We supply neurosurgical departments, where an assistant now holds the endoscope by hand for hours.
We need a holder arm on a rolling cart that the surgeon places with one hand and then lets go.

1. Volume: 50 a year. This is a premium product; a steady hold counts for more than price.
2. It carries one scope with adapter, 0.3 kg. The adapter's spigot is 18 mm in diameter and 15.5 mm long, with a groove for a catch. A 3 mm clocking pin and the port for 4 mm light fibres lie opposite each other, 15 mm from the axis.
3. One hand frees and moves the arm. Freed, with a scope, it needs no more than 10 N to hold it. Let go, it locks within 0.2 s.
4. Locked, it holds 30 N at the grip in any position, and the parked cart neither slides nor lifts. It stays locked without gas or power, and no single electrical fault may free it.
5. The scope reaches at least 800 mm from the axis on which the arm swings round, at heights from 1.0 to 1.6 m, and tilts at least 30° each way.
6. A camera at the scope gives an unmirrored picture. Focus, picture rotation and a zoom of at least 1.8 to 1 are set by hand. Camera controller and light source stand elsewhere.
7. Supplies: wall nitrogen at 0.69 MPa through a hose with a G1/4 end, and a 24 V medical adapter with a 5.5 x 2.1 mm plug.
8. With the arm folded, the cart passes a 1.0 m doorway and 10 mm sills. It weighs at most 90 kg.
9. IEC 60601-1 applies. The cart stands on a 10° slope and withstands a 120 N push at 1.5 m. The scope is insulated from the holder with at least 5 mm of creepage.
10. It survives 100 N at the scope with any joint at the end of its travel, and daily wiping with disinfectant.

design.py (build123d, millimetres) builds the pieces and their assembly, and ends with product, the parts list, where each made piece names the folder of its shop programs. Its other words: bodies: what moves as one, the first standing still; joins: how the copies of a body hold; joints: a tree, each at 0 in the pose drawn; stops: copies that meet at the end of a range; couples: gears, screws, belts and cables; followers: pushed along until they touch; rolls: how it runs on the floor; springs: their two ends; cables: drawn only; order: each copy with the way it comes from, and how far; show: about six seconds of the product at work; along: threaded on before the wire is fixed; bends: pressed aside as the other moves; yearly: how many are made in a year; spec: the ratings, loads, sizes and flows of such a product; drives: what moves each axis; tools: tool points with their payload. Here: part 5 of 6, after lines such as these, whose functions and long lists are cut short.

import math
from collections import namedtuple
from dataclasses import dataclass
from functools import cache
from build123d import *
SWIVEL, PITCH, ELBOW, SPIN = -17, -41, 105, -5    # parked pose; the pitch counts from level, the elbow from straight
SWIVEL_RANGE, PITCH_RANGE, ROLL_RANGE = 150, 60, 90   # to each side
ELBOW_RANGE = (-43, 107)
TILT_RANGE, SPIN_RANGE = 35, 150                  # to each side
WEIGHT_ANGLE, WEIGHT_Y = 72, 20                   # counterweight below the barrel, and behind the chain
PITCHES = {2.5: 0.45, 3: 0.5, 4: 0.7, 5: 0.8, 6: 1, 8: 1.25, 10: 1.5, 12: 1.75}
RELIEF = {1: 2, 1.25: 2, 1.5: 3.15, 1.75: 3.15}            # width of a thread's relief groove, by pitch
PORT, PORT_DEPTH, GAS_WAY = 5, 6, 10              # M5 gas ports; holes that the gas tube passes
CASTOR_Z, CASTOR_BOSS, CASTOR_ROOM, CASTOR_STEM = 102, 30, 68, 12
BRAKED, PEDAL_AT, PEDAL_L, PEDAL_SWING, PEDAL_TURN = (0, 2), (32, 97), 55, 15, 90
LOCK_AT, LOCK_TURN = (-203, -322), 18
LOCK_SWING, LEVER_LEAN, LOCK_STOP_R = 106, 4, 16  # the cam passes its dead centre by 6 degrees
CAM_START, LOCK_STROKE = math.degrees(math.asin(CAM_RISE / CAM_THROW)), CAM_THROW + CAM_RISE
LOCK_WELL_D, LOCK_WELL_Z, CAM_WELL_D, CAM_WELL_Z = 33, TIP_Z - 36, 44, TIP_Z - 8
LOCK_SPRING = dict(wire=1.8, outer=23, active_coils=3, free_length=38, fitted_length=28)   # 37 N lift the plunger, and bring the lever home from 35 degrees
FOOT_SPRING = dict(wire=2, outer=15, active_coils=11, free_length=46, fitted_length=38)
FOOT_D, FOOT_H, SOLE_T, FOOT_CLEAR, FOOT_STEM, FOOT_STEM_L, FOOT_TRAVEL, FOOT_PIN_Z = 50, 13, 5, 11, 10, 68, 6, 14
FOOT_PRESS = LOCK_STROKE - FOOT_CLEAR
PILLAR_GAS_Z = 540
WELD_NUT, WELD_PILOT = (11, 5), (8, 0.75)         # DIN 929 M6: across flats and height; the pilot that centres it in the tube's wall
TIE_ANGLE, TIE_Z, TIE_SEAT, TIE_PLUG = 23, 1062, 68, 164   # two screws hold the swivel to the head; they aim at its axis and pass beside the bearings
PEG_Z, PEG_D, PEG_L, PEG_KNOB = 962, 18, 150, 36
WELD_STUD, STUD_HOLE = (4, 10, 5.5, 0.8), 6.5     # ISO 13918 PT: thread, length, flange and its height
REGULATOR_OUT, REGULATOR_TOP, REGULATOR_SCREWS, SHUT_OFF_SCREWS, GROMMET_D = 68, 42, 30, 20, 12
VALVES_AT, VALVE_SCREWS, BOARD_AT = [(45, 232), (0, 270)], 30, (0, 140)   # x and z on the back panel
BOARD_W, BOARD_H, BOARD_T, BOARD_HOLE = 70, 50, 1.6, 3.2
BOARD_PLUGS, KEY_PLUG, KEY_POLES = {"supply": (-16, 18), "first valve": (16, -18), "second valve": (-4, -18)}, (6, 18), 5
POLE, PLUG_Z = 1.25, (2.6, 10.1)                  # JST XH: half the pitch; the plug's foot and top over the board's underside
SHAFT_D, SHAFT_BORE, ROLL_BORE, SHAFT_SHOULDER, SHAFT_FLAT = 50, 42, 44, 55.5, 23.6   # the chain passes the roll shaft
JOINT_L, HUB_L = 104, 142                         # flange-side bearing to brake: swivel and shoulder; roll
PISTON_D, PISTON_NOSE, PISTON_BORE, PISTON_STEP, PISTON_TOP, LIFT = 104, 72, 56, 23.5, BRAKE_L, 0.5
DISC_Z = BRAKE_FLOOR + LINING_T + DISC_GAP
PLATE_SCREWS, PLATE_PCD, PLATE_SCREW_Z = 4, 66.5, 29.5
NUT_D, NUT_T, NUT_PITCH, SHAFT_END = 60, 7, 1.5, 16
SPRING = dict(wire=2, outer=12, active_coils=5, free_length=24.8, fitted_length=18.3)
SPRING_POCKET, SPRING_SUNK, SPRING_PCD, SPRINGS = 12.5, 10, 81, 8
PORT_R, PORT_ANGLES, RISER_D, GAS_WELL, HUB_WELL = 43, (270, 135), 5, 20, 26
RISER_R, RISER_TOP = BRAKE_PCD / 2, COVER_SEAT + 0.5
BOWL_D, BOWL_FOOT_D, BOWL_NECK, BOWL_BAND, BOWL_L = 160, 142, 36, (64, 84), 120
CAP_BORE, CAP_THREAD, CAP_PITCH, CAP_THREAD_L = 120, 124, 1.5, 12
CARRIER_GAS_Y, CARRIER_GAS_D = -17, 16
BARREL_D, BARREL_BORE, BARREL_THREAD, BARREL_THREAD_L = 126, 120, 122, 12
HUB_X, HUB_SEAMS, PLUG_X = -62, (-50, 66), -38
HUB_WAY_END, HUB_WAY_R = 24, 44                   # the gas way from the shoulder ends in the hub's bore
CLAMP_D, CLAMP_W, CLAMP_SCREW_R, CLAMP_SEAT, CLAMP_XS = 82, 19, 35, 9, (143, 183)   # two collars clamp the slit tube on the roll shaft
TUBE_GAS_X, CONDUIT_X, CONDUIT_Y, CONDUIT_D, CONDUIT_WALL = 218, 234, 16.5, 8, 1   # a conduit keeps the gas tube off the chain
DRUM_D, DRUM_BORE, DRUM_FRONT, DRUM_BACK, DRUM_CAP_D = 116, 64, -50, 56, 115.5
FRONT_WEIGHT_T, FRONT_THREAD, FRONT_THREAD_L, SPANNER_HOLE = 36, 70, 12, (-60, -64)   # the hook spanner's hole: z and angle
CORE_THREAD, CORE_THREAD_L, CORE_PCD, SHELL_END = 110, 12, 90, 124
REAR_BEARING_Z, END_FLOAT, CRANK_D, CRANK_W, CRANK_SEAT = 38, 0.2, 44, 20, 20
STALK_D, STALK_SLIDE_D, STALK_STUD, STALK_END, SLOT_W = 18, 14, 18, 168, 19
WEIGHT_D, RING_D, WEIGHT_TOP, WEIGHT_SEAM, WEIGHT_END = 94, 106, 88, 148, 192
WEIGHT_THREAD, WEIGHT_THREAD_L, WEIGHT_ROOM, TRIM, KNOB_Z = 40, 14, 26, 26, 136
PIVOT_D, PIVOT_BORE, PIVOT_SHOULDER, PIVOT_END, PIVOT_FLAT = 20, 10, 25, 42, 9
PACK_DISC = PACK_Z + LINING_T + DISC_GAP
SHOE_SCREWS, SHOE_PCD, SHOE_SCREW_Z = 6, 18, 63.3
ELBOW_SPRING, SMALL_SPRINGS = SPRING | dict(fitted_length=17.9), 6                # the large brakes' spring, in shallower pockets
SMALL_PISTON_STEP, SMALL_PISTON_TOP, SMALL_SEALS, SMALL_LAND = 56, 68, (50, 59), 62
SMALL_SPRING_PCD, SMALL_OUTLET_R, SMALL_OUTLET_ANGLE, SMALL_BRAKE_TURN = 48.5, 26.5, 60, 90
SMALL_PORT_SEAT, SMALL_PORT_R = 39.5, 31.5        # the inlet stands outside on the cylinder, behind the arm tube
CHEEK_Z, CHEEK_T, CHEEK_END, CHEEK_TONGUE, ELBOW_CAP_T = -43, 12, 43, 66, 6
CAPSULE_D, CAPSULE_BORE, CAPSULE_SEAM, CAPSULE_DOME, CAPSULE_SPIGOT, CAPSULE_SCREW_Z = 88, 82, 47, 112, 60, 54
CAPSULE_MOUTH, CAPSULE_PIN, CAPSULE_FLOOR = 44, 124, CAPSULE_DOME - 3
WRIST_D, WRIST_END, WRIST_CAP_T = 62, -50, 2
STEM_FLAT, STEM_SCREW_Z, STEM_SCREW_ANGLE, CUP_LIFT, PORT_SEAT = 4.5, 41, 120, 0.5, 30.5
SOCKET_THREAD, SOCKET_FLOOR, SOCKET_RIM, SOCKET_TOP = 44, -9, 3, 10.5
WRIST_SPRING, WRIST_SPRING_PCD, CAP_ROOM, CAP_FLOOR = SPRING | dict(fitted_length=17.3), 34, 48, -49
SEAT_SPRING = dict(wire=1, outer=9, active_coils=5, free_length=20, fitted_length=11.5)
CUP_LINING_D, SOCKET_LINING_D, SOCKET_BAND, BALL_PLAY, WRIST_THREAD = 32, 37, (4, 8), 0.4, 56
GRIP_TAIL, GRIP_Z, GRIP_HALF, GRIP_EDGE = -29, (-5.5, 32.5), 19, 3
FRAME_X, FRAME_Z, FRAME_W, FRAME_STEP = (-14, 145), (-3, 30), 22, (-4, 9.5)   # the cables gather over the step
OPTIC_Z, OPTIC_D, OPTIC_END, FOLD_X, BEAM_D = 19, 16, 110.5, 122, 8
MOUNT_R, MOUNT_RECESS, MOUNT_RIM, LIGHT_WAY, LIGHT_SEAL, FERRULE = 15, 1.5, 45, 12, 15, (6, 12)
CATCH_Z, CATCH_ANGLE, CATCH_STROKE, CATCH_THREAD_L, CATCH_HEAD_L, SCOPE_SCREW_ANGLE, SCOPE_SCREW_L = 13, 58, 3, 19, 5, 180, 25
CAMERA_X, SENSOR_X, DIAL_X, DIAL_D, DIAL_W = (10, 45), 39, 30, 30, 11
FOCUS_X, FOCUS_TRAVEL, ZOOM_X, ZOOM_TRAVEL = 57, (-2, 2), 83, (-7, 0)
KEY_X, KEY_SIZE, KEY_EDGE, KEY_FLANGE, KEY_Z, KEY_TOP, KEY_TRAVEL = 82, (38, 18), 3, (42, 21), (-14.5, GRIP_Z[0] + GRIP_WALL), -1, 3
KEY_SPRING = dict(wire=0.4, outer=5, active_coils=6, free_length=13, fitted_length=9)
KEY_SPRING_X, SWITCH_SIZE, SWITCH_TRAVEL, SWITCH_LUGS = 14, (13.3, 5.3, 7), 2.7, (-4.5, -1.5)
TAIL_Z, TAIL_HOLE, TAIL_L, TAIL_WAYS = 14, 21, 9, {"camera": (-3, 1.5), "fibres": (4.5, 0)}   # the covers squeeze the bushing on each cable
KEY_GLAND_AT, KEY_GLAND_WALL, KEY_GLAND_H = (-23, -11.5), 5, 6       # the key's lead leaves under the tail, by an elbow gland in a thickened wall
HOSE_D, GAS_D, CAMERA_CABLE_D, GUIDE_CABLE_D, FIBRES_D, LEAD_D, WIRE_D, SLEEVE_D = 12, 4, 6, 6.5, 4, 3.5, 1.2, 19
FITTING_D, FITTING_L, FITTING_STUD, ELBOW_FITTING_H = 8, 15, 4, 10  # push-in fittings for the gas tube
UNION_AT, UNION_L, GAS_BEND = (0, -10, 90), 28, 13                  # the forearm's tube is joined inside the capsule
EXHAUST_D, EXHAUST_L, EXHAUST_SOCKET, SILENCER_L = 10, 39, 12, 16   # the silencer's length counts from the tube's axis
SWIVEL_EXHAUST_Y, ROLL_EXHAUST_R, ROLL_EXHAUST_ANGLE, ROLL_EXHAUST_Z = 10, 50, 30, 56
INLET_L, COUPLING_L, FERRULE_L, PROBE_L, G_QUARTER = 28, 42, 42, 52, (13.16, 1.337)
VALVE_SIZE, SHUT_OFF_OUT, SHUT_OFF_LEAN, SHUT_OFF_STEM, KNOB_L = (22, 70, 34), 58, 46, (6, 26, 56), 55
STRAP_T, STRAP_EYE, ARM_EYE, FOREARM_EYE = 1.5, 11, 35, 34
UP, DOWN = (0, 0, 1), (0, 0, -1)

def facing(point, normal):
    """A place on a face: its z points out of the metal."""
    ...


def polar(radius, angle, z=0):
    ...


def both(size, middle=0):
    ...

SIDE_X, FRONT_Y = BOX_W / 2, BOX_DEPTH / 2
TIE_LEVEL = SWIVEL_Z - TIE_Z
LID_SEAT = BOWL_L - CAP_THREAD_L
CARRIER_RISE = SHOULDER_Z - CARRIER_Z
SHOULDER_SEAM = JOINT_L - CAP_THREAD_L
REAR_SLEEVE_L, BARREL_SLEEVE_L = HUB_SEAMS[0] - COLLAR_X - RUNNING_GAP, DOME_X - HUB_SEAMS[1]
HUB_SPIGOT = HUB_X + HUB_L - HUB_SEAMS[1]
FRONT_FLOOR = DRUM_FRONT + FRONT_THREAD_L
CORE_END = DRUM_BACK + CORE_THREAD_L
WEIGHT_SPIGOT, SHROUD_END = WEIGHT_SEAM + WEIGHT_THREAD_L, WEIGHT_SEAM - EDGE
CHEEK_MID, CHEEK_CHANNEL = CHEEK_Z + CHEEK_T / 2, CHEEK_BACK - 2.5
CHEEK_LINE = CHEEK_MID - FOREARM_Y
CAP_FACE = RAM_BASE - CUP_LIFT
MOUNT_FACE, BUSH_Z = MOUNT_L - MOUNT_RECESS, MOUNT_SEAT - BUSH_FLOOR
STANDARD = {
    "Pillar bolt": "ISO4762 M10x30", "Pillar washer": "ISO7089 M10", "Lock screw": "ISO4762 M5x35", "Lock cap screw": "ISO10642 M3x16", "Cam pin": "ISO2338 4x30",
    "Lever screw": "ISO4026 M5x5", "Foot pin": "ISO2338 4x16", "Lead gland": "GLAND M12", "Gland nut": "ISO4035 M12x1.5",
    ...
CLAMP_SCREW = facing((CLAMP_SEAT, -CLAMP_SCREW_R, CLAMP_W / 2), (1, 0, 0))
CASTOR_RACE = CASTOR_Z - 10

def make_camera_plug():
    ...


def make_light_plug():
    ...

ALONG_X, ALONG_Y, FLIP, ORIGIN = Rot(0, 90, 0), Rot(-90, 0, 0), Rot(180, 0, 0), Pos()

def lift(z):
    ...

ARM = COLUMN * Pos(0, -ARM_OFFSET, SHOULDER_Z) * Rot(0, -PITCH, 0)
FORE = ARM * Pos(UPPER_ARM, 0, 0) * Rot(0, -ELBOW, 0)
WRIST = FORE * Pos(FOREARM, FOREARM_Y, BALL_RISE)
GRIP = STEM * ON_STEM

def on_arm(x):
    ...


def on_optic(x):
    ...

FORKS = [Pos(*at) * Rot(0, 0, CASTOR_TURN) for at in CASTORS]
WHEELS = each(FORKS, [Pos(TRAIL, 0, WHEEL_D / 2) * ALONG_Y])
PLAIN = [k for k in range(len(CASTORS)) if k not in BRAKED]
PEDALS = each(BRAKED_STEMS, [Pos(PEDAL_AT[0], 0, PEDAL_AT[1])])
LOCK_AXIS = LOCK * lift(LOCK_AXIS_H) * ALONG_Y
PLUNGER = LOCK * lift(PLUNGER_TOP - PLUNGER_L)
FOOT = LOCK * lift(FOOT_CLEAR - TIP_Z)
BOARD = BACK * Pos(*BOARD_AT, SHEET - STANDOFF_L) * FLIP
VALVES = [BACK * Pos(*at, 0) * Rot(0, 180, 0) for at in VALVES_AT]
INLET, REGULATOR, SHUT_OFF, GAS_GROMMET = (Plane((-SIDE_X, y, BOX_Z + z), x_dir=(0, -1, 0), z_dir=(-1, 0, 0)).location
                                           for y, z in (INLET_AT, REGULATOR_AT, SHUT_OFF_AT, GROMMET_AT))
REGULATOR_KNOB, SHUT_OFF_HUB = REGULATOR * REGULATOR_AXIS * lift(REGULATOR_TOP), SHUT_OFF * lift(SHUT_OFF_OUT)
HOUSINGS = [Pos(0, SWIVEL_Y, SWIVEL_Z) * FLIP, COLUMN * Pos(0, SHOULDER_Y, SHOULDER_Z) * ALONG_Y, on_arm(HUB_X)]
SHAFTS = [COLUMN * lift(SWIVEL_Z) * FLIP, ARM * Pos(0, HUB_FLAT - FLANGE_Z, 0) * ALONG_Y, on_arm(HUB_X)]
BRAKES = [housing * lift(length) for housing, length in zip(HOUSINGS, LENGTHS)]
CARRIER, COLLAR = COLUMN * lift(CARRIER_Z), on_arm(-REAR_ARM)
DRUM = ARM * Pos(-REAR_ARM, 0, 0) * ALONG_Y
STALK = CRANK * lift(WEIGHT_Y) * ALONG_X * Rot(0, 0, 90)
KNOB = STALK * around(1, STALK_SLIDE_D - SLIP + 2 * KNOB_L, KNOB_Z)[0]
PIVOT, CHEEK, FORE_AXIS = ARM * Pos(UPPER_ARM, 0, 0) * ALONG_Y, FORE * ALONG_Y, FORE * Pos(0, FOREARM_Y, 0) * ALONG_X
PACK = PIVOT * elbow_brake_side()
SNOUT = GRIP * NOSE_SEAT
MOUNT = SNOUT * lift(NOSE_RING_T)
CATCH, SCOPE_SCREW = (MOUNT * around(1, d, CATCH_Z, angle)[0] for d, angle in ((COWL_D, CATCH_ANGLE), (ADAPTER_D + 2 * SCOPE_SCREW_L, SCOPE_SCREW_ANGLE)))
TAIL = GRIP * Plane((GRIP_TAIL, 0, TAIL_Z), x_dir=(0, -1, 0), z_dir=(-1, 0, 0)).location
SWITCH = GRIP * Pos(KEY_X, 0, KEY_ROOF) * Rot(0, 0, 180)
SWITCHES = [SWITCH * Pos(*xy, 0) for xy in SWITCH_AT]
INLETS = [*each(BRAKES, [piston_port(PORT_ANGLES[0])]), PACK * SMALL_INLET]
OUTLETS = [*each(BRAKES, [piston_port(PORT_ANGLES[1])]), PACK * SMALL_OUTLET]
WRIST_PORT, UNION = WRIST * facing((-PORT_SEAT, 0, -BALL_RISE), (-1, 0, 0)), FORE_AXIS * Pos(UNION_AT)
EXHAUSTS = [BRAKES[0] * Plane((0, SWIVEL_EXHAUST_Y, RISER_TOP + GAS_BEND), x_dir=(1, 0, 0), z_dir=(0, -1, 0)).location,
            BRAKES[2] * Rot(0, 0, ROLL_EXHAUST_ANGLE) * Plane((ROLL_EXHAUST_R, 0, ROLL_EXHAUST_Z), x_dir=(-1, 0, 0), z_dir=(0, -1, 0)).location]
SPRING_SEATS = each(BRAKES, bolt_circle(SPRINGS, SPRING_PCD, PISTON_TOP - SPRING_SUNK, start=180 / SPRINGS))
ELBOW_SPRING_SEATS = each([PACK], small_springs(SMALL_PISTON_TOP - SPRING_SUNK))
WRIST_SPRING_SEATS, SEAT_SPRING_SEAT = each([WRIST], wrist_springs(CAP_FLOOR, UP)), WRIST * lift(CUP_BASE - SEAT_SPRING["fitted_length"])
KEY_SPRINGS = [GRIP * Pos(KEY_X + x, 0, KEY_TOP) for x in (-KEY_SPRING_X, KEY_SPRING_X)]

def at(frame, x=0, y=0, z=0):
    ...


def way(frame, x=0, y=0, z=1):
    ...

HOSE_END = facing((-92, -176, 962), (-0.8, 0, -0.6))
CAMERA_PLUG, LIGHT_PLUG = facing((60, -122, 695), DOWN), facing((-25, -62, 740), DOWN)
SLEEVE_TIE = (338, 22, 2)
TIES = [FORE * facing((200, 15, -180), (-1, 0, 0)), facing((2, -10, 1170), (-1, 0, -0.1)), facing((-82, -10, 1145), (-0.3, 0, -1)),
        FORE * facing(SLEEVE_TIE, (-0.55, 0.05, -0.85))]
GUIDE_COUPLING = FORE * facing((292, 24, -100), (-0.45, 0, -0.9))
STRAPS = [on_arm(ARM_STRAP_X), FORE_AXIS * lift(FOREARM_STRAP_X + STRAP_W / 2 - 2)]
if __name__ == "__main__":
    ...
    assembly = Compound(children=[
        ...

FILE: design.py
        CAMERA_PLUG * make_camera_plug(),  # Camera plug-1
        LIGHT_PLUG * make_light_plug(),  # Light plug-1
    ])


# ---------------------------------------------------------------- materials and bought parts

ALUMINIUM, SHEET_STEEL, STAINLESS, SHAFT_STEEL = "aluminium 6061-T6", "steel DC01", "stainless steel 303", "alloy steel 42CrMo4"
WHITE, GREY, SATIN, BLACK = "#e4e5e0 paint", "#8f9092 paint", "aluminium", "black plastic"
MADE = [
    ("cast iron", "#a2a3a4 paint", ["Base"]),
    ("mild steel S235", WHITE, ["Pillar flange", "Pillar tube"]),
    (SHEET_STEEL, WHITE, ["Right panel", "Left panel", "Back panel", "Box plinth"]),
    ("ABS", "#e4e5e0 plastic", ["Box lid"]),
    (SHEET_STEEL, "#7f8183 paint", ["Front cover"]),
    (ALUMINIUM, SATIN, ["Lock housing", "Lock cap", "Pillar head", "Swivel housing", "Swivel lid", "Carrier", "Shoulder housing", "Shoulder cap", "Arm hub", "Rear sleeve",
                        "Barrel sleeve", "Barrel dome", "Arm tube", "Collar", "Drum housing", "Back shell", "Elbow plug", "Elbow housing", "Elbow cylinder",
                        "Elbow piston", "Elbow cover", "Cheek", "Elbow cap", "Capsule base", "Capsule", "Wrist housing", "Wrist cap", "Grip frame",
                        "Brake cylinder", "Brake piston", "Brake cover", "Lens cell", "Conduit", "Wrist cup", "Wrist socket",
                        "Brake floor", "Pressure plate", "Elbow shoe", "Wrist piston", "Weight sleeve"]),
    (ALUMINIUM, WHITE, ["Forearm tube"]),
    (ALUMINIUM, "#e8e8e4 paint", ["Near cover", "Far cover"]),
    (ALUMINIUM, GREY, ["Wrist neck"]),
    (ALUMINIUM, "#6c6c70 paint", ["Grip foot"]),
    (STAINLESS, "stainless steel", ["Lock plunger", "Lock cam", "Lock foot", "Front weight", "Counterweight"]),
    ("stainless steel 420", "stainless steel", ["Wrist ball"]),
    (ALUMINIUM, "nickel", ["Scope mount"]),
    (ALUMINIUM, "black paint", ["Hose peg", "Dial"]),
    ("mild steel S235", "#86888a paint", ["Trim weight"]),
    ("mild steel S235", "blackened steel", ["Joint sleeve", "Roll sleeve", "Disc spacer", "Ring nut", "Pivot spacer", "Pack spacer", "Back core"]),
    (SHAFT_STEEL, "nickel", ["Joint shaft", "Roll shaft", "Rear shaft", "Elbow shaft", "Stalk", "Lock shaft", "Lock lever"]),
    ("steel C45", "blackened steel", ["Sprocket"]),
    ("stainless spring steel 301", "stainless steel", ["Brake disc", "Elbow disc", "Brake anchor", "Elbow anchor"]),
    ("stainless steel 304", "stainless steel", ["Shutter", "Prism lid"]),
    ("phenolic laminate", "brown plastic", ["Brake lining", "Elbow lining", "Cup lining", "Socket lining"]),
    ("phenolic laminate", BLACK, ["Nose ring", "Mount bush"]),
    ("brass C360", "blackened brass", ["Focus tube"]),
    ("spring steel", "steel", ["Brake spring", "Elbow spring", "Wrist spring", "Seat spring", "Lock spring", "Foot spring", "Key spring"]),
    ("acetal (POM)", BLACK, ["Rest pad", "Slider", "Release key"]),
    ("acetal (POM)", "#e8e8e4 plastic", ["Nose collar"]),
    ("silicone", "#77777c rubber", ["Boot"]),
    ("FR4", "green plastic", ["Control board"])]

CASTOR, MAIN_BEARING, PIVOT_BEARING = "swivel castor 75 mm, M12 stem, 60 kg", "angular contact ball bearing 7910, 50x72x12", "ball bearing 6904-2Z, 20x37x9"
SHUT_OFF_UNIT, MICRO_SWITCH = "3/2 hand shut-off valve with detent, 4 mm push-in, 10 bar", "sealed long-stroke micro switch, one pole, 30 V 0.5 A, normally open"
SLIP_RING, INDEX_PLUNGER = "capsule slip ring 16 mm, 12 ways, for video", "stainless indexing plunger M6, 3 mm pin, with its spring and pull knob"
FILTER_REGULATOR = "filter regulator 5 um, 0.05 to 0.85 MPa, with gauge, relief, bowl guard, locking knob and bracket"
BRAKED_CASTOR = "total-lock swivel castor 75 mm, M12 stem, 60 kg, with a pedal on the stem that brakes wheel and swivel"
BOUGHT = {   # what it is, finish, material, grams
    "Castor stem": (CASTOR, "zinc steel", "steel", 80), "Castor fork": (CASTOR, "#4a4a4c paint", "steel", 190), "Castor wheel": (CASTOR, "#2c2c2e plastic", "PA6", 90),
    "Braked stem": (BRAKED_CASTOR, "zinc steel", "steel", 100), "Braked fork": (BRAKED_CASTOR, "#4a4a4c paint", "steel", 190),
    "Braked wheel": (BRAKED_CASTOR, "#2c2c2e plastic", "PA6", 90), "Castor pedal": (BRAKED_CASTOR, "#4a4a4c paint", "steel", 35),
    "Foot sole": ("rubber pad 50 x 5", "black rubber", "rubber NBR", 12),
    "Lever handle": ("tapered push-on handle 26 x 130, bore 14", BLACK, "PA6", 40),
    "Main bearing inner": (MAIN_BEARING, "steel", "steel", 50), "Main bearing outer": (MAIN_BEARING, "steel", "steel", 80),
    "Pivot bearing inner": (PIVOT_BEARING, "steel", "steel", 13), "Pivot bearing outer": (PIVOT_BEARING, "steel", "steel", 24),
    "Locknut": ("self-locking slotted nut KM4, M20x1", "steel", "steel", 19), "Shaft key": ("parallel key DIN 6885 A 4x4x14", "steel", "steel", 1.7),
    "Stop pin": ("hardened dowel pin ISO 8734 8x20", "steel", "steel", 8), "Weld nut": ("hexagon weld nut DIN 929 M6", "steel", "steel", 3),
    "Weld stud": ("capacitor-discharge weld stud ISO 13918 PT M4x10, unplated", "steel", "steel", 1),
    "Stalk washer": ("large washer ISO 7093 M8", "stainless steel", "stainless steel", 6), "Tube clamp": ("single-split clamp collar 55x82x19", "aluminium", "aluminium", 135),
    "Chain": ("duplex roller chain 04C-2, 234 links round, with a turnbuckle and its lock nuts in place of seven", "steel", "steel", 420),
    "Wave spring": ("wave spring washer for a 37 mm bearing, 3.5 mm free, 180 N at 2 mm", "steel", "spring steel", 1.5), "Hole plug": ("ribbed hole plug 16 mm", "grey plastic", "LDPE", 1),
    "Weight knob": ("knurled knob screw M8x55", BLACK, "steel", 35), "Scope screw": ("knurled thumb screw M4x25", BLACK, "steel", 4),
    "Drape screw": ("knurled thumb screw M4x16", "chrome", "steel", 7),
    "Straight fitting": ("push-in fitting M5, 4 mm tube, with hexagon socket", "nickel", "brass", 3), "Elbow fitting": ("push-in swivel elbow M5, 4 mm tube", "nickel", "brass", 5),
    "Gas inlet": ("panel elbow G1/4 to 4 mm push-in", "chrome", "brass", 70), "Hose coupling": ("nitrogen hose coupling G1/4", "chrome", "brass", 50),
    "Hose ferrule": ("crimp ferrule for 12 mm hose", BLACK, "aluminium", 15), "Wall probe": ("nitrogen wall probe", "chrome", "stainless steel", 35),
    "Regulator": (FILTER_REGULATOR, "#8b8d89 paint", "aluminium", 400), "Regulator knob": (FILTER_REGULATOR, BLACK, "PA6", 15),
    "Shut-off valve": (SHUT_OFF_UNIT, "aluminium", "aluminium", 90), "Shut-off lever": (SHUT_OFF_UNIT, "aluminium", "aluminium", 15), "Shut-off handle": (SHUT_OFF_UNIT, BLACK, "PA6", 10),
    "Solenoid valve": ("3/2 solenoid valve, normally closed, 24 V 2 W, 10 bar, with silencer", BLACK, "aluminium", 110),
    "Exhaust valve": ("in-line quick-exhaust valve, 4 mm push-in, 1 to 10 bar, 0.5 l/(s bar) to exhaust, with silencer", "white plastic", "PA6", 5),
    "Grommet": ("grommet for a 12 mm hole", "black rubber", "rubber", 1), "Camera head": ("single-chip CCD camera head, 16 mm, 12 V 1 W", "stainless steel", "stainless steel", 22),
    "Slip ring": (SLIP_RING, BLACK, "PA6", 4), "Slip rotor": (SLIP_RING, BLACK, "PA6", 1),
    "Catch body": (INDEX_PLUNGER, "stainless steel", "stainless steel", 4), "Catch pin": (INDEX_PLUNGER, "stainless steel", "stainless steel", 5),
    "Board plug": ("keyed plug JST XHP-2 with crimp contacts", "white plastic", "PA6", 0.2), "Key plug": ("keyed plug JST XHP-5 with crimp contacts", "white plastic", "PA6", 0.5),
    "Lead plug": ("keyed M8 cable plug, 5 poles, IP67", BLACK, "PA6", 5), "Lead socket": ("keyed M8 cable socket, 5 poles, IP67", BLACK, "PA6", 5),
    "Pillar grommet": ("grommet for a 12 mm hole in a 3 mm wall", "black rubber", "rubber", 1), "Tube union": ("push-in straight union, 4 mm tube", BLACK, "PA6", 2),
    "Tail bushing": ("strain-relief bushing for a 21 x 21 opening, slit, for cables of 6 and 4 mm", "black rubber", "rubber", 7),
    "Key gland": ("swivelling elbow cable gland M6, for a cable of 3.5 mm", "chrome", "brass", 6),
    "Slider post": ("round spacer 4 x 2.7 x 12", "nickel", "brass", 0.8), "Zoom post": ("round spacer 4 x 2.7 x 14", "nickel", "brass", 0.9),
    "Objective": ("achromat 12.5 mm, focal length 20 mm", "clear", "glass", 1.7), "Lens": ("achromat 8 mm, focal length 10 mm", "clear", "glass", 0.7),
    "Roof prism": ("Amici roof prism, 60 degrees of deviation, 7.5 mm clear", "clear", "glass", 2.7), "Window": ("sapphire window 14 x 2", "clear", "glass", 1),
    "Guide ferrule": ("end ferrule 6 x 12 for a 4 mm light guide", "stainless steel", "stainless steel", 1.5),
    "Key switch": (MICRO_SWITCH, BLACK, "PA6", 0.6), "Switch button": (MICRO_SWITCH, "white plastic", "PA6", 0.01),
    "Arm strap": ("hook-and-loop strap 15 x 300", "black fabric", "fabric", 4), "Forearm strap": ("hook-and-loop strap 15 x 250", "black fabric", "fabric", 3),
    "Cable tie": ("hook-and-loop cable tie 15 x 150", "black fabric", "fabric", 2), "Guide coupling": ("light guide coupling", "#cfc5ae plastic", "PPSU", 6),
    "Camera plug": ("camera cable plug, 20 poles", BLACK, "PA6", 70), "Light plug": ("light guide plug for a xenon source", "chrome", "stainless steel", 50)}


def thread(male, d, pitch, start, end, place=ORIGIN):
    return {"male": male, "d": d, "pitch": pitch, "from": at(place, z=start), "to": at(place, z=end)}


def male(d, pitch, start, end):
    return thread(True, d, pitch, start, end)


def female(d, pitch, start, end, place=ORIGIN):
    return thread(False, d, pitch, start, end, place)


FINE, COARSE = RELIEF[1], RELIEF[1.5]
THREADS = {
    "Weld nut": [female(6, 1, 0, WELD_NUT[1])], "Weld stud": [male(4, 0.7, WELD_STUD[1], WELD_STUD[3])],
    "Tube clamp": [female(8, 1.25, -CLAMP_SEAT - 1, -CLAMP_SEAT - 15, CLAMP_SCREW)],
    "Swivel housing": [female(CAP_THREAD, CAP_PITCH, BOWL_L, LID_SEAT)], "Swivel lid": [male(CAP_THREAD, CAP_PITCH, 1 - CAP_THREAD_L, -COARSE)],
    "Shoulder housing": [male(CAP_THREAD, CAP_PITCH, JOINT_L, SHOULDER_SEAM + COARSE)], "Shoulder cap": [female(CAP_THREAD, CAP_PITCH, 0, CAP_THREAD_L)],
    "Joint shaft": [male(SHAFT_D, NUT_PITCH, JOINT_L + SHAFT_END, JOINT_L + DISC_Z - 1)], "Roll shaft": [male(SHAFT_D, NUT_PITCH, HUB_L + SHAFT_END, HUB_L + DISC_Z - 1)],
    "Ring nut": [female(SHAFT_D, NUT_PITCH, NUT_T, 0)],
    "Arm hub": [male(BARREL_THREAD, 1, 0, HUB_SEAMS[0] - HUB_X - FINE), male(BARREL_THREAD, 1, HUB_L, HUB_SEAMS[1] - HUB_X + FINE)],
    "Rear sleeve": [female(BARREL_THREAD, 1, 0, BARREL_THREAD_L)],
    "Barrel sleeve": [female(BARREL_THREAD, 1, 0, HUB_SPIGOT), female(BARREL_THREAD, 1, BARREL_SLEEVE_L, BARREL_SLEEVE_L - BARREL_THREAD_L)],
    "Barrel dome": [male(BARREL_THREAD, 1, -BARREL_THREAD_L, -FINE)],
    "Drum housing": [female(FRONT_THREAD, 1.5, DRUM_FRONT, FRONT_FLOOR)], "Front weight": [male(FRONT_THREAD, 1.5, FRONT_FLOOR, DRUM_FRONT + COARSE)],
    "Back core": [male(CORE_THREAD, 1.5, DRUM_BACK, CORE_END)], "Back shell": [female(CORE_THREAD, 1.5, DRUM_BACK, CORE_END)],
    "Rear shaft": [female(12, 1.75, 0, -STALK_STUD - 3, facing((CRANK_SEAT, 0, WEIGHT_Y), (1, 0, 0)))], "Stalk": [male(12, 1.75, CRANK_SEAT - STALK_STUD, CRANK_SEAT - COARSE)],
    "Counterweight": [male(WEIGHT_THREAD, 1.5, WEIGHT_SPIGOT, WEIGHT_SEAM + COARSE)], "Trim weight": [female(WEIGHT_THREAD, 1.5, WEIGHT_SEAM, WEIGHT_SPIGOT)],
    "Elbow shaft": [male(PIVOT_D, 1, PIVOT_END, PACK_DISC - 1)], "Locknut": [female(PIVOT_D, 1, 6, 0)],
    "Wrist housing": [female(WRIST_THREAD, 1, WRIST_END, CAP_FACE - FINE), female(SOCKET_THREAD, 1, 0, SOCKET_FLOOR + FINE)],
    "Wrist cap": [male(WRIST_THREAD, 1, CAP_FACE, WRIST_END + FINE)], "Wrist socket": [male(SOCKET_THREAD, 1, SOCKET_FLOOR + 1, -FINE)],
    **{name: [male(CASTOR_STEM, 1.75, CASTOR_Z + 18, CASTOR_Z)] for name in ("Castor stem", "Braked stem")},
    "Weight knob": [male(8, 1.25, -KNOB_L, 0)], "Scope screw": [male(4, 0.7, -SCOPE_SCREW_L, 0)], "Drape screw": [male(4, 0.7, -16, 0)],
    "Key gland": [male(6, 1, -KEY_GLAND_WALL, 0)], "Catch body": [male(6, 1, -CATCH_THREAD_L, 0)], "Lead plug": [male(8, 1, 5, 0)], "Lead socket": [female(8, 1, 0, 6)],
    "Straight fitting": [male(PORT, 0.8, -FITTING_STUD, 0)], "Elbow fitting": [male(PORT, 0.8, -FITTING_STUD, 0)],
    "Gas inlet": [male(12, 1.75, -10, 0), female(*G_QUARTER, INLET_L, INLET_L - 12)], "Hose coupling": [male(*G_QUARTER, -10, 0)],
    "Regulator": [female(5, 0.8, 0, 8.5, Pos(x, 0, 0)) for x in both(REGULATOR_SCREWS)],
    "Shut-off valve": [female(4, 0.7, 0, 8.5, Pos(x, 0, 0)) for x in both(SHUT_OFF_SCREWS)],
    "Solenoid valve": [female(4, 0.7, 0, 8.5, Pos(0, y, 0)) for y in both(VALVE_SCREWS)]}

# These screws lie on faces that are wiped with disinfectant, and are stainless.
WIPED = ["Lock cap screw", "Lever screw", "Panel screw", "Head screw", "Peg screw", "Screw plug", "Cap screw", "Capsule screw", "Stem screw", "Cover screw", "Mount screw",
         "Elbow screw", "Stalk screw", "Ferrule screw", "Pad screw", "Slider screw", "Focus screw", "Dial screw", "Sleeve screw"]

PIECES = {name: {"folder": name.lower().replace(" ", "_"), "material": material, "finish": finish} for material, finish, names in MADE for name in names}
PIECES |= {name: {"bought": what} for name, what in STANDARD.items()}
PIECES |= {name: dict(zip(("bought", "finish", "material", "grams"), facts)) for name, facts in BOUGHT.items()}
for name in WIPED:
    PIECES[name]["finish"] = "stainless steel"
for name in ("Brake anchor", "Elbow anchor", "Shutter", "Boot"):
    PIECES[name]["flexible"] = True
for name, threads in THREADS.items():
    PIECES[name]["threads"] = threads


# ---------------------------------------------------------------- bodies and joins

def one(*names):
    return [f"{name}-1" for name in names]


def run_of(name, first, last):
    return [f"{name}-{n}" for n in range(first, last + 1)]


def of(k, name, count=1):
    """The copies of a piece that belong to the swivel (0), the shoulder (1) or the roll (2)."""
    return run_of(name, k * count + 1, (k + 1) * count)


HOUSING_NAMES, SHAFT_NAMES = one("Swivel housing", "Shoulder housing", "Arm hub"), ["Joint shaft-1", "Joint shaft-2", "Roll shaft-1"]
SLEEVE_NAMES = ["Joint sleeve-1", "Joint sleeve-2", "Roll sleeve-1"]
PISTON_FITTINGS = [run_of("Elbow fitting", 1, 2), run_of("Elbow fitting", 3, 4), run_of("Straight fitting", 1, 2)]
CHAIN_OF_BODIES, MODULES = ["stand", "column", "barrel", "upper arm"], ["swivel", "shoulder", "roll"]


def housing_side(k):
    return [HOUSING_NAMES[k], *of(k, "Main bearing outer", 2), *of(k, "Brake floor"), *of(k, "Brake cylinder"), of(k, "Brake lining", 2)[0], *of(k, "Nose seal"),
            *of(k, "Brake spring", SPRINGS), *of(k, "Brake cover"), *of(k, "Brake anchor"), *of(k, "Brake screw", 6)]


def shaft_side(k):
    return [SHAFT_NAMES[k], SLEEVE_NAMES[k], *of(k, "Flange screw", 4), *of(k, "Stop pin"), *of(k, "Main bearing inner", 2), *of(k, "Disc spacer"),
            *of(k, "Brake disc"), *of(k, "Ring nut")]


def piston_side(k):
    return [*of(k, "Brake piston"), *of(k, "Pressure plate"), *of(k, "Plate screw", PLATE_SCREWS), of(k, "Brake lining", 2)[1], *of(k, "Piston seal"),
            *of(k, "Anchor screw", 2), *PISTON_FITTINGS[k]]


def castor(n, part):
    """The copy that is this part of the n-th castor."""
    kind, among = ("Braked", BRAKED) if n - 1 in BRAKED else ("Castor", PLAIN)
    return f"{'Castor' if part == 'pedal' else kind} {part}-{among.index(n - 1) + 1}"


ELBOW_SPRINGS, CUP_SPRINGS, LOCK_PINS = run_of("Elbow spring", 1, SMALL_SPRINGS), run_of("Wrist spring", 1, 3), run_of("Stop pin", 5, 6)
SHOE_SCREW_NAMES = run_of("Plate screw", 3 * PLATE_SCREWS + 1, 3 * PLATE_SCREWS + SHOE_SCREWS)
BODIES = {
    "stand": one("Base"),
    "column": [*shaft_side(0), *housing_side(1), *one("Carrier", "Shoulder cap"), *run_of("Carrier screw", 1, 2)],
    "barrel": [*shaft_side(1), *housing_side(2), *one("Rear sleeve", "Barrel sleeve", "Barrel dome", "Screw plug"), "Exhaust valve-2"],
    "upper arm": [*shaft_side(2), *one("Collar", "Drum housing", "Front weight", "Back core", "Back shell", "Chain", "Arm tube", "Rest pad", "Elbow plug", "Elbow housing",
                                       "Elbow lining", "Elbow cylinder", "Elbow nose seal", "Elbow cover", "Elbow anchor", "Wave spring", "Arm strap", "Tube screw", "Tube pin", "Conduit"),
                  "Screw plug-2", "Elbow fitting-5", *ELBOW_SPRINGS,
                  *run_of("Collar screw", 1, 2), *run_of("Core screw", 1, 4), *run_of("Pivot bearing outer", 1, 4), *run_of("Pad screw", 1, 2),
                  *run_of("Plug screw", 1, 4), *run_of("Elbow screw", 1, 6), *run_of("Tube clamp", 1, 2), *run_of("Clamp screw", 1, 2)],
    "forearm": [*one("Elbow shaft", "Locknut", "Cheek", "Elbow cap", "Capsule base", "Capsule", "Forearm tube", "Capsule pin", "Neck pin", "Wrist neck", "Wrist housing",
                     "Wrist cap", "Cup pin", "Wrist socket", "Socket lining", "Boot", "Forearm strap", "Cable tie", "Guide coupling", "Lead plug", "Lead socket"),
                "Cable tie-4", "Sprocket-2", "Shaft key-2", "Stop pin-4", "Straight fitting-3",
                *CUP_SPRINGS, *run_of("Pivot bearing inner", 3, 4), *run_of("Pivot spacer", 2, 3), *one("Pack spacer", "Elbow disc", "Tube union"),
                *run_of("Short screw", 1, 6), *run_of("Cap screw", 1, 4), *run_of("Flange screw", 13, 14), *run_of("Capsule screw", 1, 3),
                *run_of("Neck screw", 1, 2)],
    "grip": [*one("Wrist ball", "Grip foot", "Grip frame", "Near cover", "Far cover", "Drape screw", "Nose ring", "Scope mount", "Scope screw", "Window", "Roof prism",
                  "Key switch", "Tail bushing", "Stem screw", "Catch body", "Scope pin", "Guide ferrule", "Slip ring", "Ring screw", "Prism lid", "Ferrule screw",
                  "Nose collar", "Key gland"),
             *run_of("Mount bush", 1, 4), *run_of("Mount washer", 1, 4), *run_of("Mount screw", 1, 4), *run_of("Mount seal", 1, 2),
             *run_of("Short screw", 7, 8), *run_of("Cover screw", 1, 9), *run_of("Key spring", 1, 2), "Key switch-2"],
    "crank": [*one("Rear shaft", "Pivot spacer", "Sprocket", "Shaft key", "Stalk", "Stalk washer", "Stalk screw", "Shutter", "Weight sleeve", "Sleeve screw"), *run_of("Pivot bearing inner", 1, 2)],
    "weight": one("Counterweight", "Trim weight"), "knob": one("Weight knob"),
    **{f"{name} piston": piston_side(k) for k, name in enumerate(MODULES)},
    "elbow piston": [*one("Elbow piston", "Elbow shoe", "Elbow piston seal"), *SHOE_SCREW_NAMES, "Elbow lining-2", "Elbow fitting-6", *run_of("Elbow anchor screw", 1, 2)],
    "wrist piston": one("Wrist piston", "Cup nose seal", "Cup seal", "Seat spring"), "wrist cup": one("Wrist cup", "Cup lining"),
    "key": one("Release key"), "button": one("Switch button"), "second button": ["Switch button-2"], "camera": one("Camera head", "Slip rotor", "Dial", "Dial screw", "Dial ring"), "catch": one("Catch pin"),
    "focus": [*one("Focus tube", "Objective", "Slider post", "Focus screw"), *run_of("Focus seal", 1, 2), "Slider-2"],
    "zoom": [*one("Lens cell", "Lens", "Zoom post", "Slider", "Slider screw"), *run_of("Zoom seal", 1, 2)],
    "lock lever": [*one("Lock shaft", "Lock cam", "Cam pin", "Lock lever", "Lever screw", "Lever handle"), *LOCK_PINS],
    "lock plunger": one("Lock plunger", "Foot pin"), "foot": one("Lock foot", "Foot sole"),
    "shut-off": one("Shut-off lever", "Shut-off handle"), "regulator knob": one("Regulator knob"),
    "probe": ["Wall probe-1", "Hose ferrule-2"], "camera plug": one("Camera plug"), "light plug": one("Light plug"),
    **{f"{part} {n}": [castor(n, part)] for part in ("fork", "wheel") for n in range(1, 5)},
    **{f"castor pedal {k + 1}": [castor(k + 1, "pedal")] for k in BRAKED}}


def joined(how, copies, host):
    return [[copy, host, how] for copy in copies]


JOINS = [
    *joined("weld", ["Pillar flange-1", *run_of("Weld nut", 1, 6)], "Pillar tube-1"), *joined("press", ["Cam pin-1", *LOCK_PINS], "Lock shaft-1"),
    ["Lever handle-1", "Lock lever-1", "glue"], ["Shut-off handle-1", "Shut-off lever-1", "press"], ["Foot pin-1", "Lock plunger-1", "press"], ["Foot sole-1", "Lock foot-1", "glue"],
    *joined("press", run_of("Clinch nut", 1, 4), "Right panel-1"), *joined("press", run_of("Clinch nut", 5, 8), "Left panel-1"),
    *joined("weld", run_of("Weld stud", 1, 4), "Front cover-1"),
    *joined("press", run_of("Standoff", 1, 4), "Back panel-1"), *joined("press", run_of("Hole plug", 1, 2), "Swivel housing-1"),
    ["Hose ferrule-1", "Hose coupling-1", "crimp"], ["Hose ferrule-2", "Wall probe-1", "crimp"],   # the hose lies between ferrule and barb
    *[join for k in range(3) for join in (
        *joined("press", of(k, "Stop pin"), SHAFT_NAMES[k]), *joined("press", of(k, "Main bearing outer", 2), HOUSING_NAMES[k]),
        [of(k, "Brake lining", 2)[0], *of(k, "Brake floor"), "glue"], [of(k, "Brake lining", 2)[1], *of(k, "Pressure plate"), "glue"])],
    *joined("clamp", run_of("Tube clamp", 1, 2), "Arm tube-1"), ["Arm tube-1", "Roll shaft-1", "clamp"],
    ["Elbow plug-1", "Arm tube-1", "glue"], ["Tube pin-1", "Arm tube-1", "press"], ["Conduit-1", "Elbow plug-1", "glue"],
    ["Elbow lining-1", "Elbow housing-1", "glue"], ["Elbow lining-2", "Elbow shoe-1", "glue"],
    ["Stop pin-4", "Cheek-1", "press"],
    *joined("glue", one("Capsule", "Wrist neck"), "Forearm tube-1"), ["Capsule pin-1", "Capsule-1", "press"], ["Neck pin-1", "Wrist neck-1", "press"],
    ["Cup pin-1", "Wrist housing-1", "press"], ["Cup lining-1", "Wrist cup-1", "glue"], ["Socket lining-1", "Wrist socket-1", "glue"],
    ["Window-1", "Scope mount-1", "glue"], ["Scope pin-1", "Scope mount-1", "press"], *joined("glue", [*one("Roof prism", "Prism lid"), *run_of("Key switch", 1, 2)], "Grip frame-1"),
    ["Boot-1", "Wrist housing-1", "press"],   # it is stretched on by hand, and its lip lies in a groove
    ["Objective-1", "Focus tube-1", "glue"], ["Lens-1", "Lens cell-1", "glue"], ["Slip rotor-1", "Camera head-1", "glue"],
    ["Arm strap-1", "Arm tube-1", "tie"], ["Forearm strap-1", "Forearm tube-1", "tie"]]


# ---------------------------------------------------------------- joints

def joint(name, kind, on, moves, frame, span=None, **more):
    """A joint about or along the frame's z."""
    return {"name": name, "type": kind, "on": on, "moves": moves, "at": at(frame), "axis": way(frame), **({"range": list(span)} if span else {}), **more}


def brake_pair(k):
    return [of(k, "Brake lining", 2)[1], *of(k, "Brake disc")]


def braked(n, *parts):
    return {"holds_by": [castor(n, part) for part in parts]} if n - 1 in BRAKED else {}


UNFOLDED = {"elbow": -ELBOW}
SPANS = [(-SWIVEL_RANGE - SWIVEL, SWIVEL_RANGE - SWIVEL), (-PITCH_RANGE - PITCH, PITCH_RANGE - PITCH), (-ROLL_RANGE, ROLL_RANGE)]
ELBOW_SPAN = [limit - ELBOW for limit in ELBOW_RANGE]
JOINTS = [
    # The three large ranges hold for an arm that is clear of the stand, as under "after"; folded, it meets the stand sooner
    joint("swivel", "hinge", "stand", "column", SHAFTS[0] * FLIP, SPANS[0], holds_by=brake_pair(0), after={"shoulder": -PITCH, "elbow": -60}),
    joint("shoulder", "hinge", "column", "barrel", ARM * ALONG_Y * FLIP, SPANS[1], holds_by=brake_pair(1), after=UNFOLDED),
    joint("roll", "hinge", "barrel", "upper arm", on_arm(0), SPANS[2], holds_by=brake_pair(2), after=UNFOLDED),
    joint("elbow", "hinge", "upper arm", "forearm", PIVOT * FLIP, ELBOW_SPAN, holds_by=["Elbow lining-2", "Elbow disc-1"]),
    joint("wrist", "ball", "forearm", "grip", WRIST, holds_by=one("Cup lining", "Wrist ball"),
          # The socket's rim stops tilt and lean together. The turn of a plain ball has no stop of its own: near either end,
          # and sooner at full tilt, the grip's nose meets the forearm
          range={"tilt": [-TILT_RANGE, TILT_RANGE], "lean": [-TILT_RANGE, TILT_RANGE], "turn": [-SPIN_RANGE - SPIN, SPIN_RANGE - SPIN]}),
    joint("balance", "hinge", "upper arm", "crank", DRUM * FLIP),
    joint("knob", "screw", "weight", "knob", KNOB, (0, 360), pitch=PITCHES[8]),   # half a turn frees the weight; it can be screwed right out
    joint("trim", "slide", "crank", "weight", STALK, (0, TRIM), holds_by=one("Weight knob", "Stalk"), after={"knob": 180}),
    *[joint(f"{name} brake", "slide", CHAIN_OF_BODIES[k], f"{name} piston", BRAKES[k], (0, LIFT)) for k, name in enumerate(MODULES)],
    joint("elbow brake", "slide", "upper arm", "elbow piston", PACK, (0, LIFT)),
    joint("wrist brake", "slide", "forearm", "wrist piston", WRIST * FLIP, (0, CUP_LIFT)),
    joint("wrist seat", "slide", "forearm", "wrist cup", WRIST * FLIP, (0, CUP_LIFT), after={"wrist brake": CUP_LIFT}),   # only a push of over 32 N moves it
    joint("key", "slide", "grip", "key", SWITCH, (0, KEY_TRAVEL)),
    joint("switch", "slide", "grip", "button", SWITCHES[0], (0, SWITCH_TRAVEL)),
    joint("second switch", "slide", "grip", "second button", SWITCHES[1], (0, SWITCH_TRAVEL)),
    joint("image", "hinge", "grip", "camera", on_optic(DIAL_X), holds_by=one("Dial ring", "Grip frame")),
    joint("focus", "slide", "grip", "focus", on_optic(FOCUS_X), FOCUS_TRAVEL, holds_by=one("Focus seal", "Grip frame")),
    joint("zoom", "slide", "focus", "zoom", on_optic(ZOOM_X), ZOOM_TRAVEL, holds_by=one("Zoom seal", "Focus tube")),
    joint("catch", "slide", "grip", "catch", CATCH, (0, CATCH_STROKE), holds_by=one("Catch pin", "Catch body")),
    joint("pedal", "hinge", "stand", "lock lever", LOCK_AXIS * FLIP, (0, LOCK_SWING), holds_by=one("Lock cam", "Lock plunger"), after={"foot": FOOT_PRESS}),
    joint("floor lock", "slide", "stand", "lock plunger", PLUNGER * FLIP, (0, LOCK_STROKE)),
    joint("foot", "slide", "lock plunger", "foot", FOOT, (0, FOOT_TRAVEL)),
    joint("shut-off", "hinge", "stand", "shut-off", SHUT_OFF_HUB, (0, 90), holds_by=one("Shut-off lever", "Shut-off valve")),
    joint("pressure", "hinge", "stand", "regulator knob", REGULATOR_KNOB, holds_by=one("Regulator knob", "Regulator")),   # its thread and spring lie inside
    *[joint(name, "ball", "stand", name, end, slack=True) for name, end in (("probe", HOSE_END), ("camera plug", CAMERA_PLUG), ("light plug", LIGHT_PLUG))],
    *[joint(f"castor {n}", "hinge", "stand", f"fork {n}", fork * lift(CASTOR_RACE), **braked(n, "fork", "stem")) for n, fork in enumerate(FORKS, 1)],
    *[joint(f"wheel {n}", "hinge", f"fork {n}", f"wheel {n}", wheel, **braked(n, "wheel", "fork")) for n, wheel in enumerate(WHEELS, 1)],
    *[joint(f"castor brake {k + 1}", "hinge", "stand", f"castor pedal {k + 1}", pedal * ALONG_Y, (0, PEDAL_SWING), **braked(k + 1, "pedal", "stem"))
      for k, pedal in zip(BRAKED, PEDALS)]]


def stop(name, value, *between):
    return {"joint": name, "at": value, "between": list(between)}


STOPS = [
    *[stop(name, limit, *of(k, "Stop pin"), HOUSING_NAMES[k]) for k, name in enumerate(MODULES) for limit in SPANS[k]],
    *[stop("elbow", limit, "Stop pin-4", "Elbow housing-1") for limit in ELBOW_SPAN],
    *[stop(f"{name} brake", LIFT, *of(k, "Brake piston"), *of(k, "Brake cover")) for k, name in enumerate(MODULES)],
    stop("elbow brake", LIFT, *one("Elbow piston", "Elbow cover")), stop("wrist brake", CUP_LIFT, *one("Wrist piston", "Wrist cap")),
    stop("trim", 0, *one("Counterweight", "Weight sleeve")), stop("trim", TRIM, *one("Counterweight", "Stalk washer")),
    stop("key", KEY_TRAVEL, *one("Release key", "Grip frame")),
    *[stop("focus", limit, *one("Slider post", "Grip frame")) for limit in FOCUS_TRAVEL], *[stop("zoom", limit, *one("Zoom post", "Focus tube")) for limit in ZOOM_TRAVEL],
    *[stop("pedal", limit, LOCK_PINS[0], "Lock housing-1") for limit in (0, LOCK_SWING)],
    *[stop("foot", limit, *one("Lock foot", "Foot pin")) for limit in (0, FOOT_TRAVEL)],
    *[stop(f"castor brake {k + 1}", PEDAL_SWING, castor(k + 1, "pedal"), castor(k + 1, "stem")) for k in BRAKED]]


def spring(copy, seat, length, first, second):
    return {"copy": copy, "from": [first, at(seat)], "to": [second, at(seat, z=length)]}


SPRUNG = [(f"{name} piston", body) for name, body in zip(MODULES, CHAIN_OF_BODIES) for _ in range(SPRINGS)]

COILS = [*[spring(f"Brake spring-{n}", seat, SPRING["fitted_length"], *pair) for n, (seat, pair) in enumerate(zip(SPRING_SEATS, SPRUNG), 1)],
         *[spring(copy, seat, ELBOW_SPRING["fitted_length"], "elbow piston", "upper arm") for copy, seat in zip(ELBOW_SPRINGS, ELBOW_SPRING_SEATS)],
         *[spring(copy, seat, WRIST_SPRING["fitted_length"], "forearm", "wrist piston") for copy, seat in zip(CUP_SPRINGS, WRIST_SPRING_SEATS)],
         spring("Seat spring-1", SEAT_SPRING_SEAT, SEAT_SPRING["fitted_length"], "wrist piston", "wrist cup"),
         *[spring(f"Key spring-{n}", seat, KEY_SPRING["fitted_length"], "key", "grip") for n, seat in enumerate(KEY_SPRINGS, 1)],
         spring("Lock spring-1", Pos(*LOCK_AT, LOCK_WELL_Z), LOCK_SPRING["fitted_length"], "stand", "lock plunger"),
         spring("Foot spring-1", FOOT * lift(FOOT_H), FOOT_SPRING["fitted_length"], "foot", "lock plunger")]


# ---------------------------------------------------------------- hose, gas tubes and cables

def lead(d, finish, *stations):
    """Stations are (body, frame, point) or (body, frame, point, direction); without a direction the lead runs on smoothly."""
    points = [Vector(at(frame, *point)) for _, frame, point, *_ in stations]
    through = []
    for k, (body, frame, _, *given) in enumerate(stations):
        smooth = sum(((b - a).normalized() for a, b in zip(points[max(k - 1, 0):k + 1], points[max(k, 1):k + 2])), Vector()).normalized()
        through.append([body, list(points[k]), way(frame, *given[0]) if given else [round(c, 4) for c in smooth]])
    return {"d": d, "finish": finish, "through": through}


def into(body, fitting):
    return [(body, fitting, (0, 0, FITTING_L), DOWN), (body, fitting, (0, 0, 4), DOWN)]


def out_of_elbow(body, fitting):
    return [(body, fitting, (0, y, ELBOW_FITTING_H), (0, -1, 0)) for y in (-4, -FITTING_L)]


def into_elbow(body, fitting):
    return [(body, fitting, (0, y, ELBOW_FITTING_H), (0, 1, 0)) for y in (-FITTING_L, -4)]


def riser(k, top):
    """Up through the rim of a large brake."""
    return [(CHAIN_OF_BODIES[k], BRAKES[k], (0, RISER_R, z), UP) for z in (-2, top)]


def over_the_cover(k):
    return [*riser(k, RISER_TOP), (CHAIN_OF_BODIES[k], BRAKES[k], (0, RISER_R - GAS_BEND, RISER_TOP + GAS_BEND), (0, -1, 0))]


def into_exhaust(body, valve):
    return [(body, valve, (0, 0, z - EXHAUST_L / 2), UP) for z in (0, EXHAUST_SOCKET - 1)]


def out_of_exhaust(body, valve):
    return [(body, valve, (0, 0, EXHAUST_L / 2 - z), UP) for z in (EXHAUST_SOCKET - 1, 0)]


def down_the_shaft(k):
    return [*out_of_elbow(f"{MODULES[k]} piston", OUTLETS[k]), (CHAIN_OF_BODIES[k], BRAKES[k], polar(6, PORT_ANGLES[1], 24), DOWN)]


def hank(turns, start=180, end=180):
    """Turns that hang over the peg, clockwise as seen from the front: (x of the middle, y, half width, top, bottom) each."""
    stations = []
    for k, (x, y, half, top, bottom) in enumerate(turns):
        for angle in range(start if k == 0 else 135, (end if k == len(turns) - 1 else 180) - 361, -45):
            u, v, _ = polar(1, angle)
            stations.append(("stand", ORIGIN, (x + half * u, y, (top + bottom + (top - bottom) * v) / 2)))
    return stations


HOSE_TURNS = [(-5, -118, 150, 1050, 690), (0, -132, 158, 1040, 672), (-2, -146, 150, 1052, 700), (-10, -160, 135, 1030, 745), (0, -120, 100, 996, 775),
              (-8, -138, 118, 1012, 735), (4, -176, 150, 1036, 705)]
CAMERA_TURNS = [(15, -58, 125, 1040, 680), (5, -68, 70, 1000, 720), (10, -78, 100, 1020, 700), (0, -88, 45, 985, 690), (-2, -60, 34, 992, 730), (14, -70, 36, 1006, 745),
                (-16, -104, 50, 1000, 715), (10, -98, 85, 1005, 670)]
GUIDE_TURNS = [(18, -63, 132, 1058, 660), (12, -73, 110, 1035, 690), (12, -93, 42, 998, 760), (0, -83, 60, 992, 740)]
X, Y, LESS_X, LESS_Y = (1, 0, 0), (0, 1, 0), (-1, 0, 0), (0, -1, 0)
SHOULDER_FOOT = CARRIER_RISE - RISER_R   # where the shoulder's riser lies over the carrier's foot
GAS, BLACK_RUBBER, POLES = "#3a6fb0 plastic", "black rubber", [(-POLE, "red plastic"), (POLE, "black plastic")]


def through_bushing(cable):
    y, z = TAIL_WAYS[cable]
    return [("grip", GRIP, (GRIP_TAIL + x, y, TAIL_Z + z), LESS_X) for x in (4, -TAIL_L - 1)]


def out_of_grip(side):
    return [("grip", GRIP, (-62, side, -12)), ("forearm", FORE * Pos(0, side, 0), SLEEVE_TIE, way(FORE.inverse() * TIES[3]))]


def down_the_arm(side, bow):
    """The way of a cable from the wrist to the pillar: it lies to one side in straps and ties, and bows out between them."""
    return [("forearm", FORE, (252 + bow, 16 + side, -156 - bow)), ("forearm", FORE, (200, 15 + side, -180), LESS_X), ("forearm", FORE, (152, 8 + side, -145)),
            ("forearm", FORE, (172, side - 5, -70)), ("forearm", STRAPS[1], (FOREARM_EYE, side, 0), DOWN), ("forearm", FORE, (120, side - 10, -68)),
            ("forearm", FORE, (40 + bow, side - 10, -128 - 1.5 * bow)), ("upper arm", ARM, (645, side, -118)), ("upper arm", ARM, (565, side, -128)),
            ("upper arm", ARM, (480, side, -62 - bow)), ("upper arm", STRAPS[0], (ARM_EYE, side, 0), DOWN), ("upper arm", ARM, (315, 20 + side, -52)),
            ("barrel", ARM, (222, 35 + side, -78)), ("stand", ORIGIN, (2, side - 10, 1170), way(TIES[1])), ("stand", ORIGIN, (-50, side - 10, 1170 - bow)),
            ("stand", ORIGIN, (-82, side - 10, 1145), way(TIES[2])), ("stand", ORIGIN, (-84 + 2 * bow, side - 20, 1080))]


def past_coupling(side):
    return [("forearm", FORE, (316, 24 + side, -42)), ("forearm", FORE, (284, 16 + side, -108))]


def on_board(plug, pole):
    return [("stand", BOARD, (plug[0] + pole, plug[1], z), DOWN) for z in (PLUG_Z[1] + 3, BOARD_T)]


# The key's lead has two screened pairs, one for each switch, and is stripped at both ends. The screens meet on the plug's middle pole.
LEAD_START, LEAD_END = ("grip", GRIP, (KEY_X - 14, -14.3, 11), (-1, 0, 0.15)), ("stand", BOARD, (KEY_PLUG[0], 36, 26), LESS_Y)
CORES = ["red plastic", "white plastic", "black plastic", "yellow plastic", "brown plastic"]

# Supplies. Nitrogen, 0.69 MPa from the wall: hose, inlet, filter regulator (0.58 MPa), shut-off valve, two solenoid valves in series, then from brake to brake.
# As the line is vented, one quick-exhaust valve empties swivel and shoulder, and the other roll, elbow and wrist, so that all hold within 0.2 s.
# Each tube that twists with a joint ends under a lid, cap, sleeve or cover, or in the open, and is renewed without opening a brake of the three large joints or a bearing.
# 24 V, 0.2 A from a medical plug-top supply: jack, board plug J1, fuse. Each of the two switches under the key (J2) feeds one valve (J3, J4; 2 W each) directly.
# Either valve alone vents the brakes, so no single short, stuck contact or jammed button frees them. A low buzzer sounds while either has current, and gives such a fault away.
# A leak across a contact can't give a coil its 83 mA, and a crushed lead meets the screens at 0 V and blows the fuse.
# Without gas or current the springs hold all joints. The camera (12 V, 1 W) and the light guide end in plugs for their own units, which are left out.
CABLES = [
    lead(HOSE_D, "#ddd3b4 rubber", ("stand", INLET, (0, 0, INLET_L + COUPLING_L + 14), UP), ("stand", INLET, (0, 0, INLET_L + COUPLING_L + FERRULE_L), UP),
         ("stand", ORIGIN, (-325, -78, 258)), ("stand", ORIGIN, (-369, -95, 322)), ("stand", ORIGIN, (-317, -112, 460)), ("stand", ORIGIN, (-200, -126, 592)),
         ("stand", ORIGIN, (-70, -134, 696)), *hank(HOSE_TURNS, 270, 270)[::-1][1:-3], ("stand", ORIGIN, (20, -176, 1012)),
         ("probe", HOSE_END, (0, 0, 0), UP), ("probe", HOSE_END, (0, 0, FERRULE_L - 14), UP)),
    lead(GAS_D, BLACK_RUBBER, ("stand", INLET, (0, 12, 10), Y), ("stand", INLET, (0, 24, 10), Y), ("stand", REGULATOR, (0, -24, 28), Y), ("stand", REGULATOR, (0, -6, 28), Y)),
    lead(GAS_D, BLACK_RUBBER, ("stand", REGULATOR, (0, 6, 28), Y), ("stand", SHUT_OFF, (0, -15, 28), Y), ("stand", SHUT_OFF, (0, -6, 28), Y)),
    lead(GAS_D, BLACK_RUBBER, ("stand", SHUT_OFF, (-8, 0, 28), LESS_X), ("stand", GAS_GROMMET, (22, 0, 28), LESS_X), ("stand", GAS_GROMMET, (0, 0, 4), DOWN),
         ("stand", GAS_GROMMET, (0, 0, -8), DOWN), ("stand", VALVES[0], (-44, 60, 26), LESS_Y), ("stand", VALVES[0], (-18, 8, 14), X), ("stand", VALVES[0], (-4, 8, 14), X)),
    lead(GAS_D, GAS, *[("stand", VALVES[0], (0, y, 14), Y) for y in (15, 26)], *[("stand", VALVES[1], (x, 8, 14), X) for x in (-25, -4)]),
    lead(GAS_D, GAS, ("stand", VALVES[1], (0, 15, 14), Y), ("stand", ORIGIN, (0, FRONT_Y - 14, PILLAR_GAS_Z - 23), UP), ("stand", ORIGIN, (0, 48, PILLAR_GAS_Z), LESS_Y),
         ("stand", ORIGIN, (0, 38, PILLAR_GAS_Z), LESS_Y), ("stand", ORIGIN, (0, 0, PILLAR_GAS_Z + 40), UP), ("stand", ORIGIN, (PEG_D, 0, PEG_Z), UP),
         ("stand", ORIGIN, (0, -4, TIE_Z - 16), UP),
         ("stand", ORIGIN, (0, 12, TIE_Z), Y), ("stand", HOUSINGS[0], (0, RISER_R + GAS_BEND, TIE_LEVEL - 1), LESS_Y),
         ("stand", HOUSINGS[0], (0, RISER_R, TIE_LEVEL - 1 + GAS_BEND), UP), *over_the_cover(0), *into_exhaust("stand", EXHAUSTS[0])),
    lead(GAS_D, GAS, *out_of_exhaust("stand", EXHAUSTS[0]), *into_elbow("swivel piston", INLETS[0])),
    lead(GAS_D, GAS, *down_the_shaft(0), ("column", CARRIER, (0, -8, 40), UP), ("column", CARRIER, (0, CARRIER_GAS_Y - 3, SHOULDER_FOOT - GAS_BEND), UP),
         ("column", CARRIER, (0, CARRIER_GAS_Y - 3 + GAS_BEND, SHOULDER_FOOT), Y), *over_the_cover(1), *into_elbow("shoulder piston", INLETS[1])),
    lead(GAS_D, GAS, *down_the_shaft(1), ("barrel", HOUSINGS[2], (0, 60, 10 - HUB_X), LESS_Y), ("barrel", HOUSINGS[2], (0, HUB_WAY_R, 26 - HUB_X), UP),
         ("barrel", HOUSINGS[2], (0, HUB_WAY_R + 2, HUB_L - HUB_WELL - 1), UP), *riser(2, ROLL_EXHAUST_Z - GAS_BEND),
         ("barrel", BRAKES[2], polar(RISER_R, 76, ROLL_EXHAUST_Z), polar(1, -14)), *into_exhaust("barrel", EXHAUSTS[1])),
    lead(GAS_D, GAS, *out_of_exhaust("barrel", EXHAUSTS[1]), ("barrel", BRAKES[2], polar(55, -15, 62)), ("barrel", BRAKES[2], polar(52, -55, 73)), *into("roll piston", INLETS[2])),
    lead(GAS_D, GAS, ("roll piston", OUTLETS[2], (0, 0, 4), UP), ("roll piston", OUTLETS[2], (0, 0, FITTING_L), UP), ("barrel", on_arm(0), polar(50, 150, 153)),
         *[("barrel", on_arm(0), polar(50, 140 + 50 * k, 158 + 4 * k)) for k in (1, 2, 3)], *[("upper arm", on_arm(0), polar(50, 90 + 60 * k, 130 + 13 * k)) for k in (4, 5)],
         ("upper arm", ARM, (TUBE_GAS_X - 8, 43, 8)), ("upper arm", ARM, (TUBE_GAS_X - 1, 27, 0), (0.5, -1, 0)), ("upper arm", ARM, (CONDUIT_X, CONDUIT_Y, 0), X),
         *[("upper arm", PIVOT, (x - SMALL_PORT_SEAT - ELBOW_FITTING_H, 0, CONDUIT_Y + z), ahead) for x, z, ahead in ((-GAS_BEND, 0, X), (0, GAS_BEND, UP))],
         *into_elbow("upper arm", INLETS[3])),
    lead(GAS_D, GAS, *out_of_elbow("elbow piston", OUTLETS[3]), ("upper arm", PACK, polar(-1, SMALL_OUTLET_ANGLE, SMALL_PISTON_TOP - 3), DOWN),
         ("forearm", CHEEK, (-2, 0, CHEEK_Z + 16), DOWN), ("forearm", CHEEK, (12, 0, CHEEK_Z + 2.5), X), ("forearm", CHEEK, (34, 0, CHEEK_MID), X),
         ("forearm", FORE_AXIS, (0, CHEEK_LINE, CAPSULE_SPIGOT - 2), UP), *[("forearm", UNION, (0, 0, z), UP) for z in (-UNION_L / 2, -2)]),
    lead(GAS_D, GAS, *[("forearm", UNION, (0, 0, z), UP) for z in (2, UNION_L / 2)], ("forearm", FORE_AXIS, (0, -4, CAPSULE_PIN + 20), UP), *into("forearm", WRIST_PORT)),
    lead(CAMERA_CABLE_D, BLACK_RUBBER, ("grip", GRIP, (FRAME_STEP[0], 0, OPTIC_Z), LESS_X), *through_bushing("camera"), *out_of_grip(-5), *past_coupling(-5), *down_the_arm(-5, -4),
         *hank(CAMERA_TURNS, 135, 360), ("camera plug", CAMERA_PLUG, (0, 0, 0), UP), ("camera plug", CAMERA_PLUG, (0, 0, 18), UP)),
    lead(FIBRES_D, "#55585a rubber", ("grip", MOUNT, (0, MOUNT_R, MOUNT_FACE), DOWN), ("grip", SNOUT, (0, MOUNT_R, 0), DOWN), ("grip", GRIP, (106, 14.5, 22), LESS_X),
         ("grip", GRIP, (60, 14.8, 13)), ("grip", GRIP, (DIAL_X + DIAL_W / 2, 15.3, 11), LESS_X), ("grip", GRIP, (-2, 14, 15)), *through_bushing("fibres"), *out_of_grip(5), ("forearm", FORE, (316, 29, -42)),
         ("forearm", GUIDE_COUPLING, (0, 0, -22), UP)),
    lead(GUIDE_CABLE_D, "#55585a rubber", *[("forearm", GUIDE_COUPLING, (0, 0, z), UP) for z in (-22, 22)], *down_the_arm(5, 6), *hank(GUIDE_TURNS, 135, 360),
         ("light plug", LIGHT_PLUG, (0, 0, 0), UP), ("light plug", LIGHT_PLUG, (0, 0, 18), UP)),
    lead(SLEEVE_D, BLACK_RUBBER, ("grip", TAIL, (0, 0, TAIL_L), UP), *out_of_grip(0), ("forearm", FORE, (314, 24, -46))),
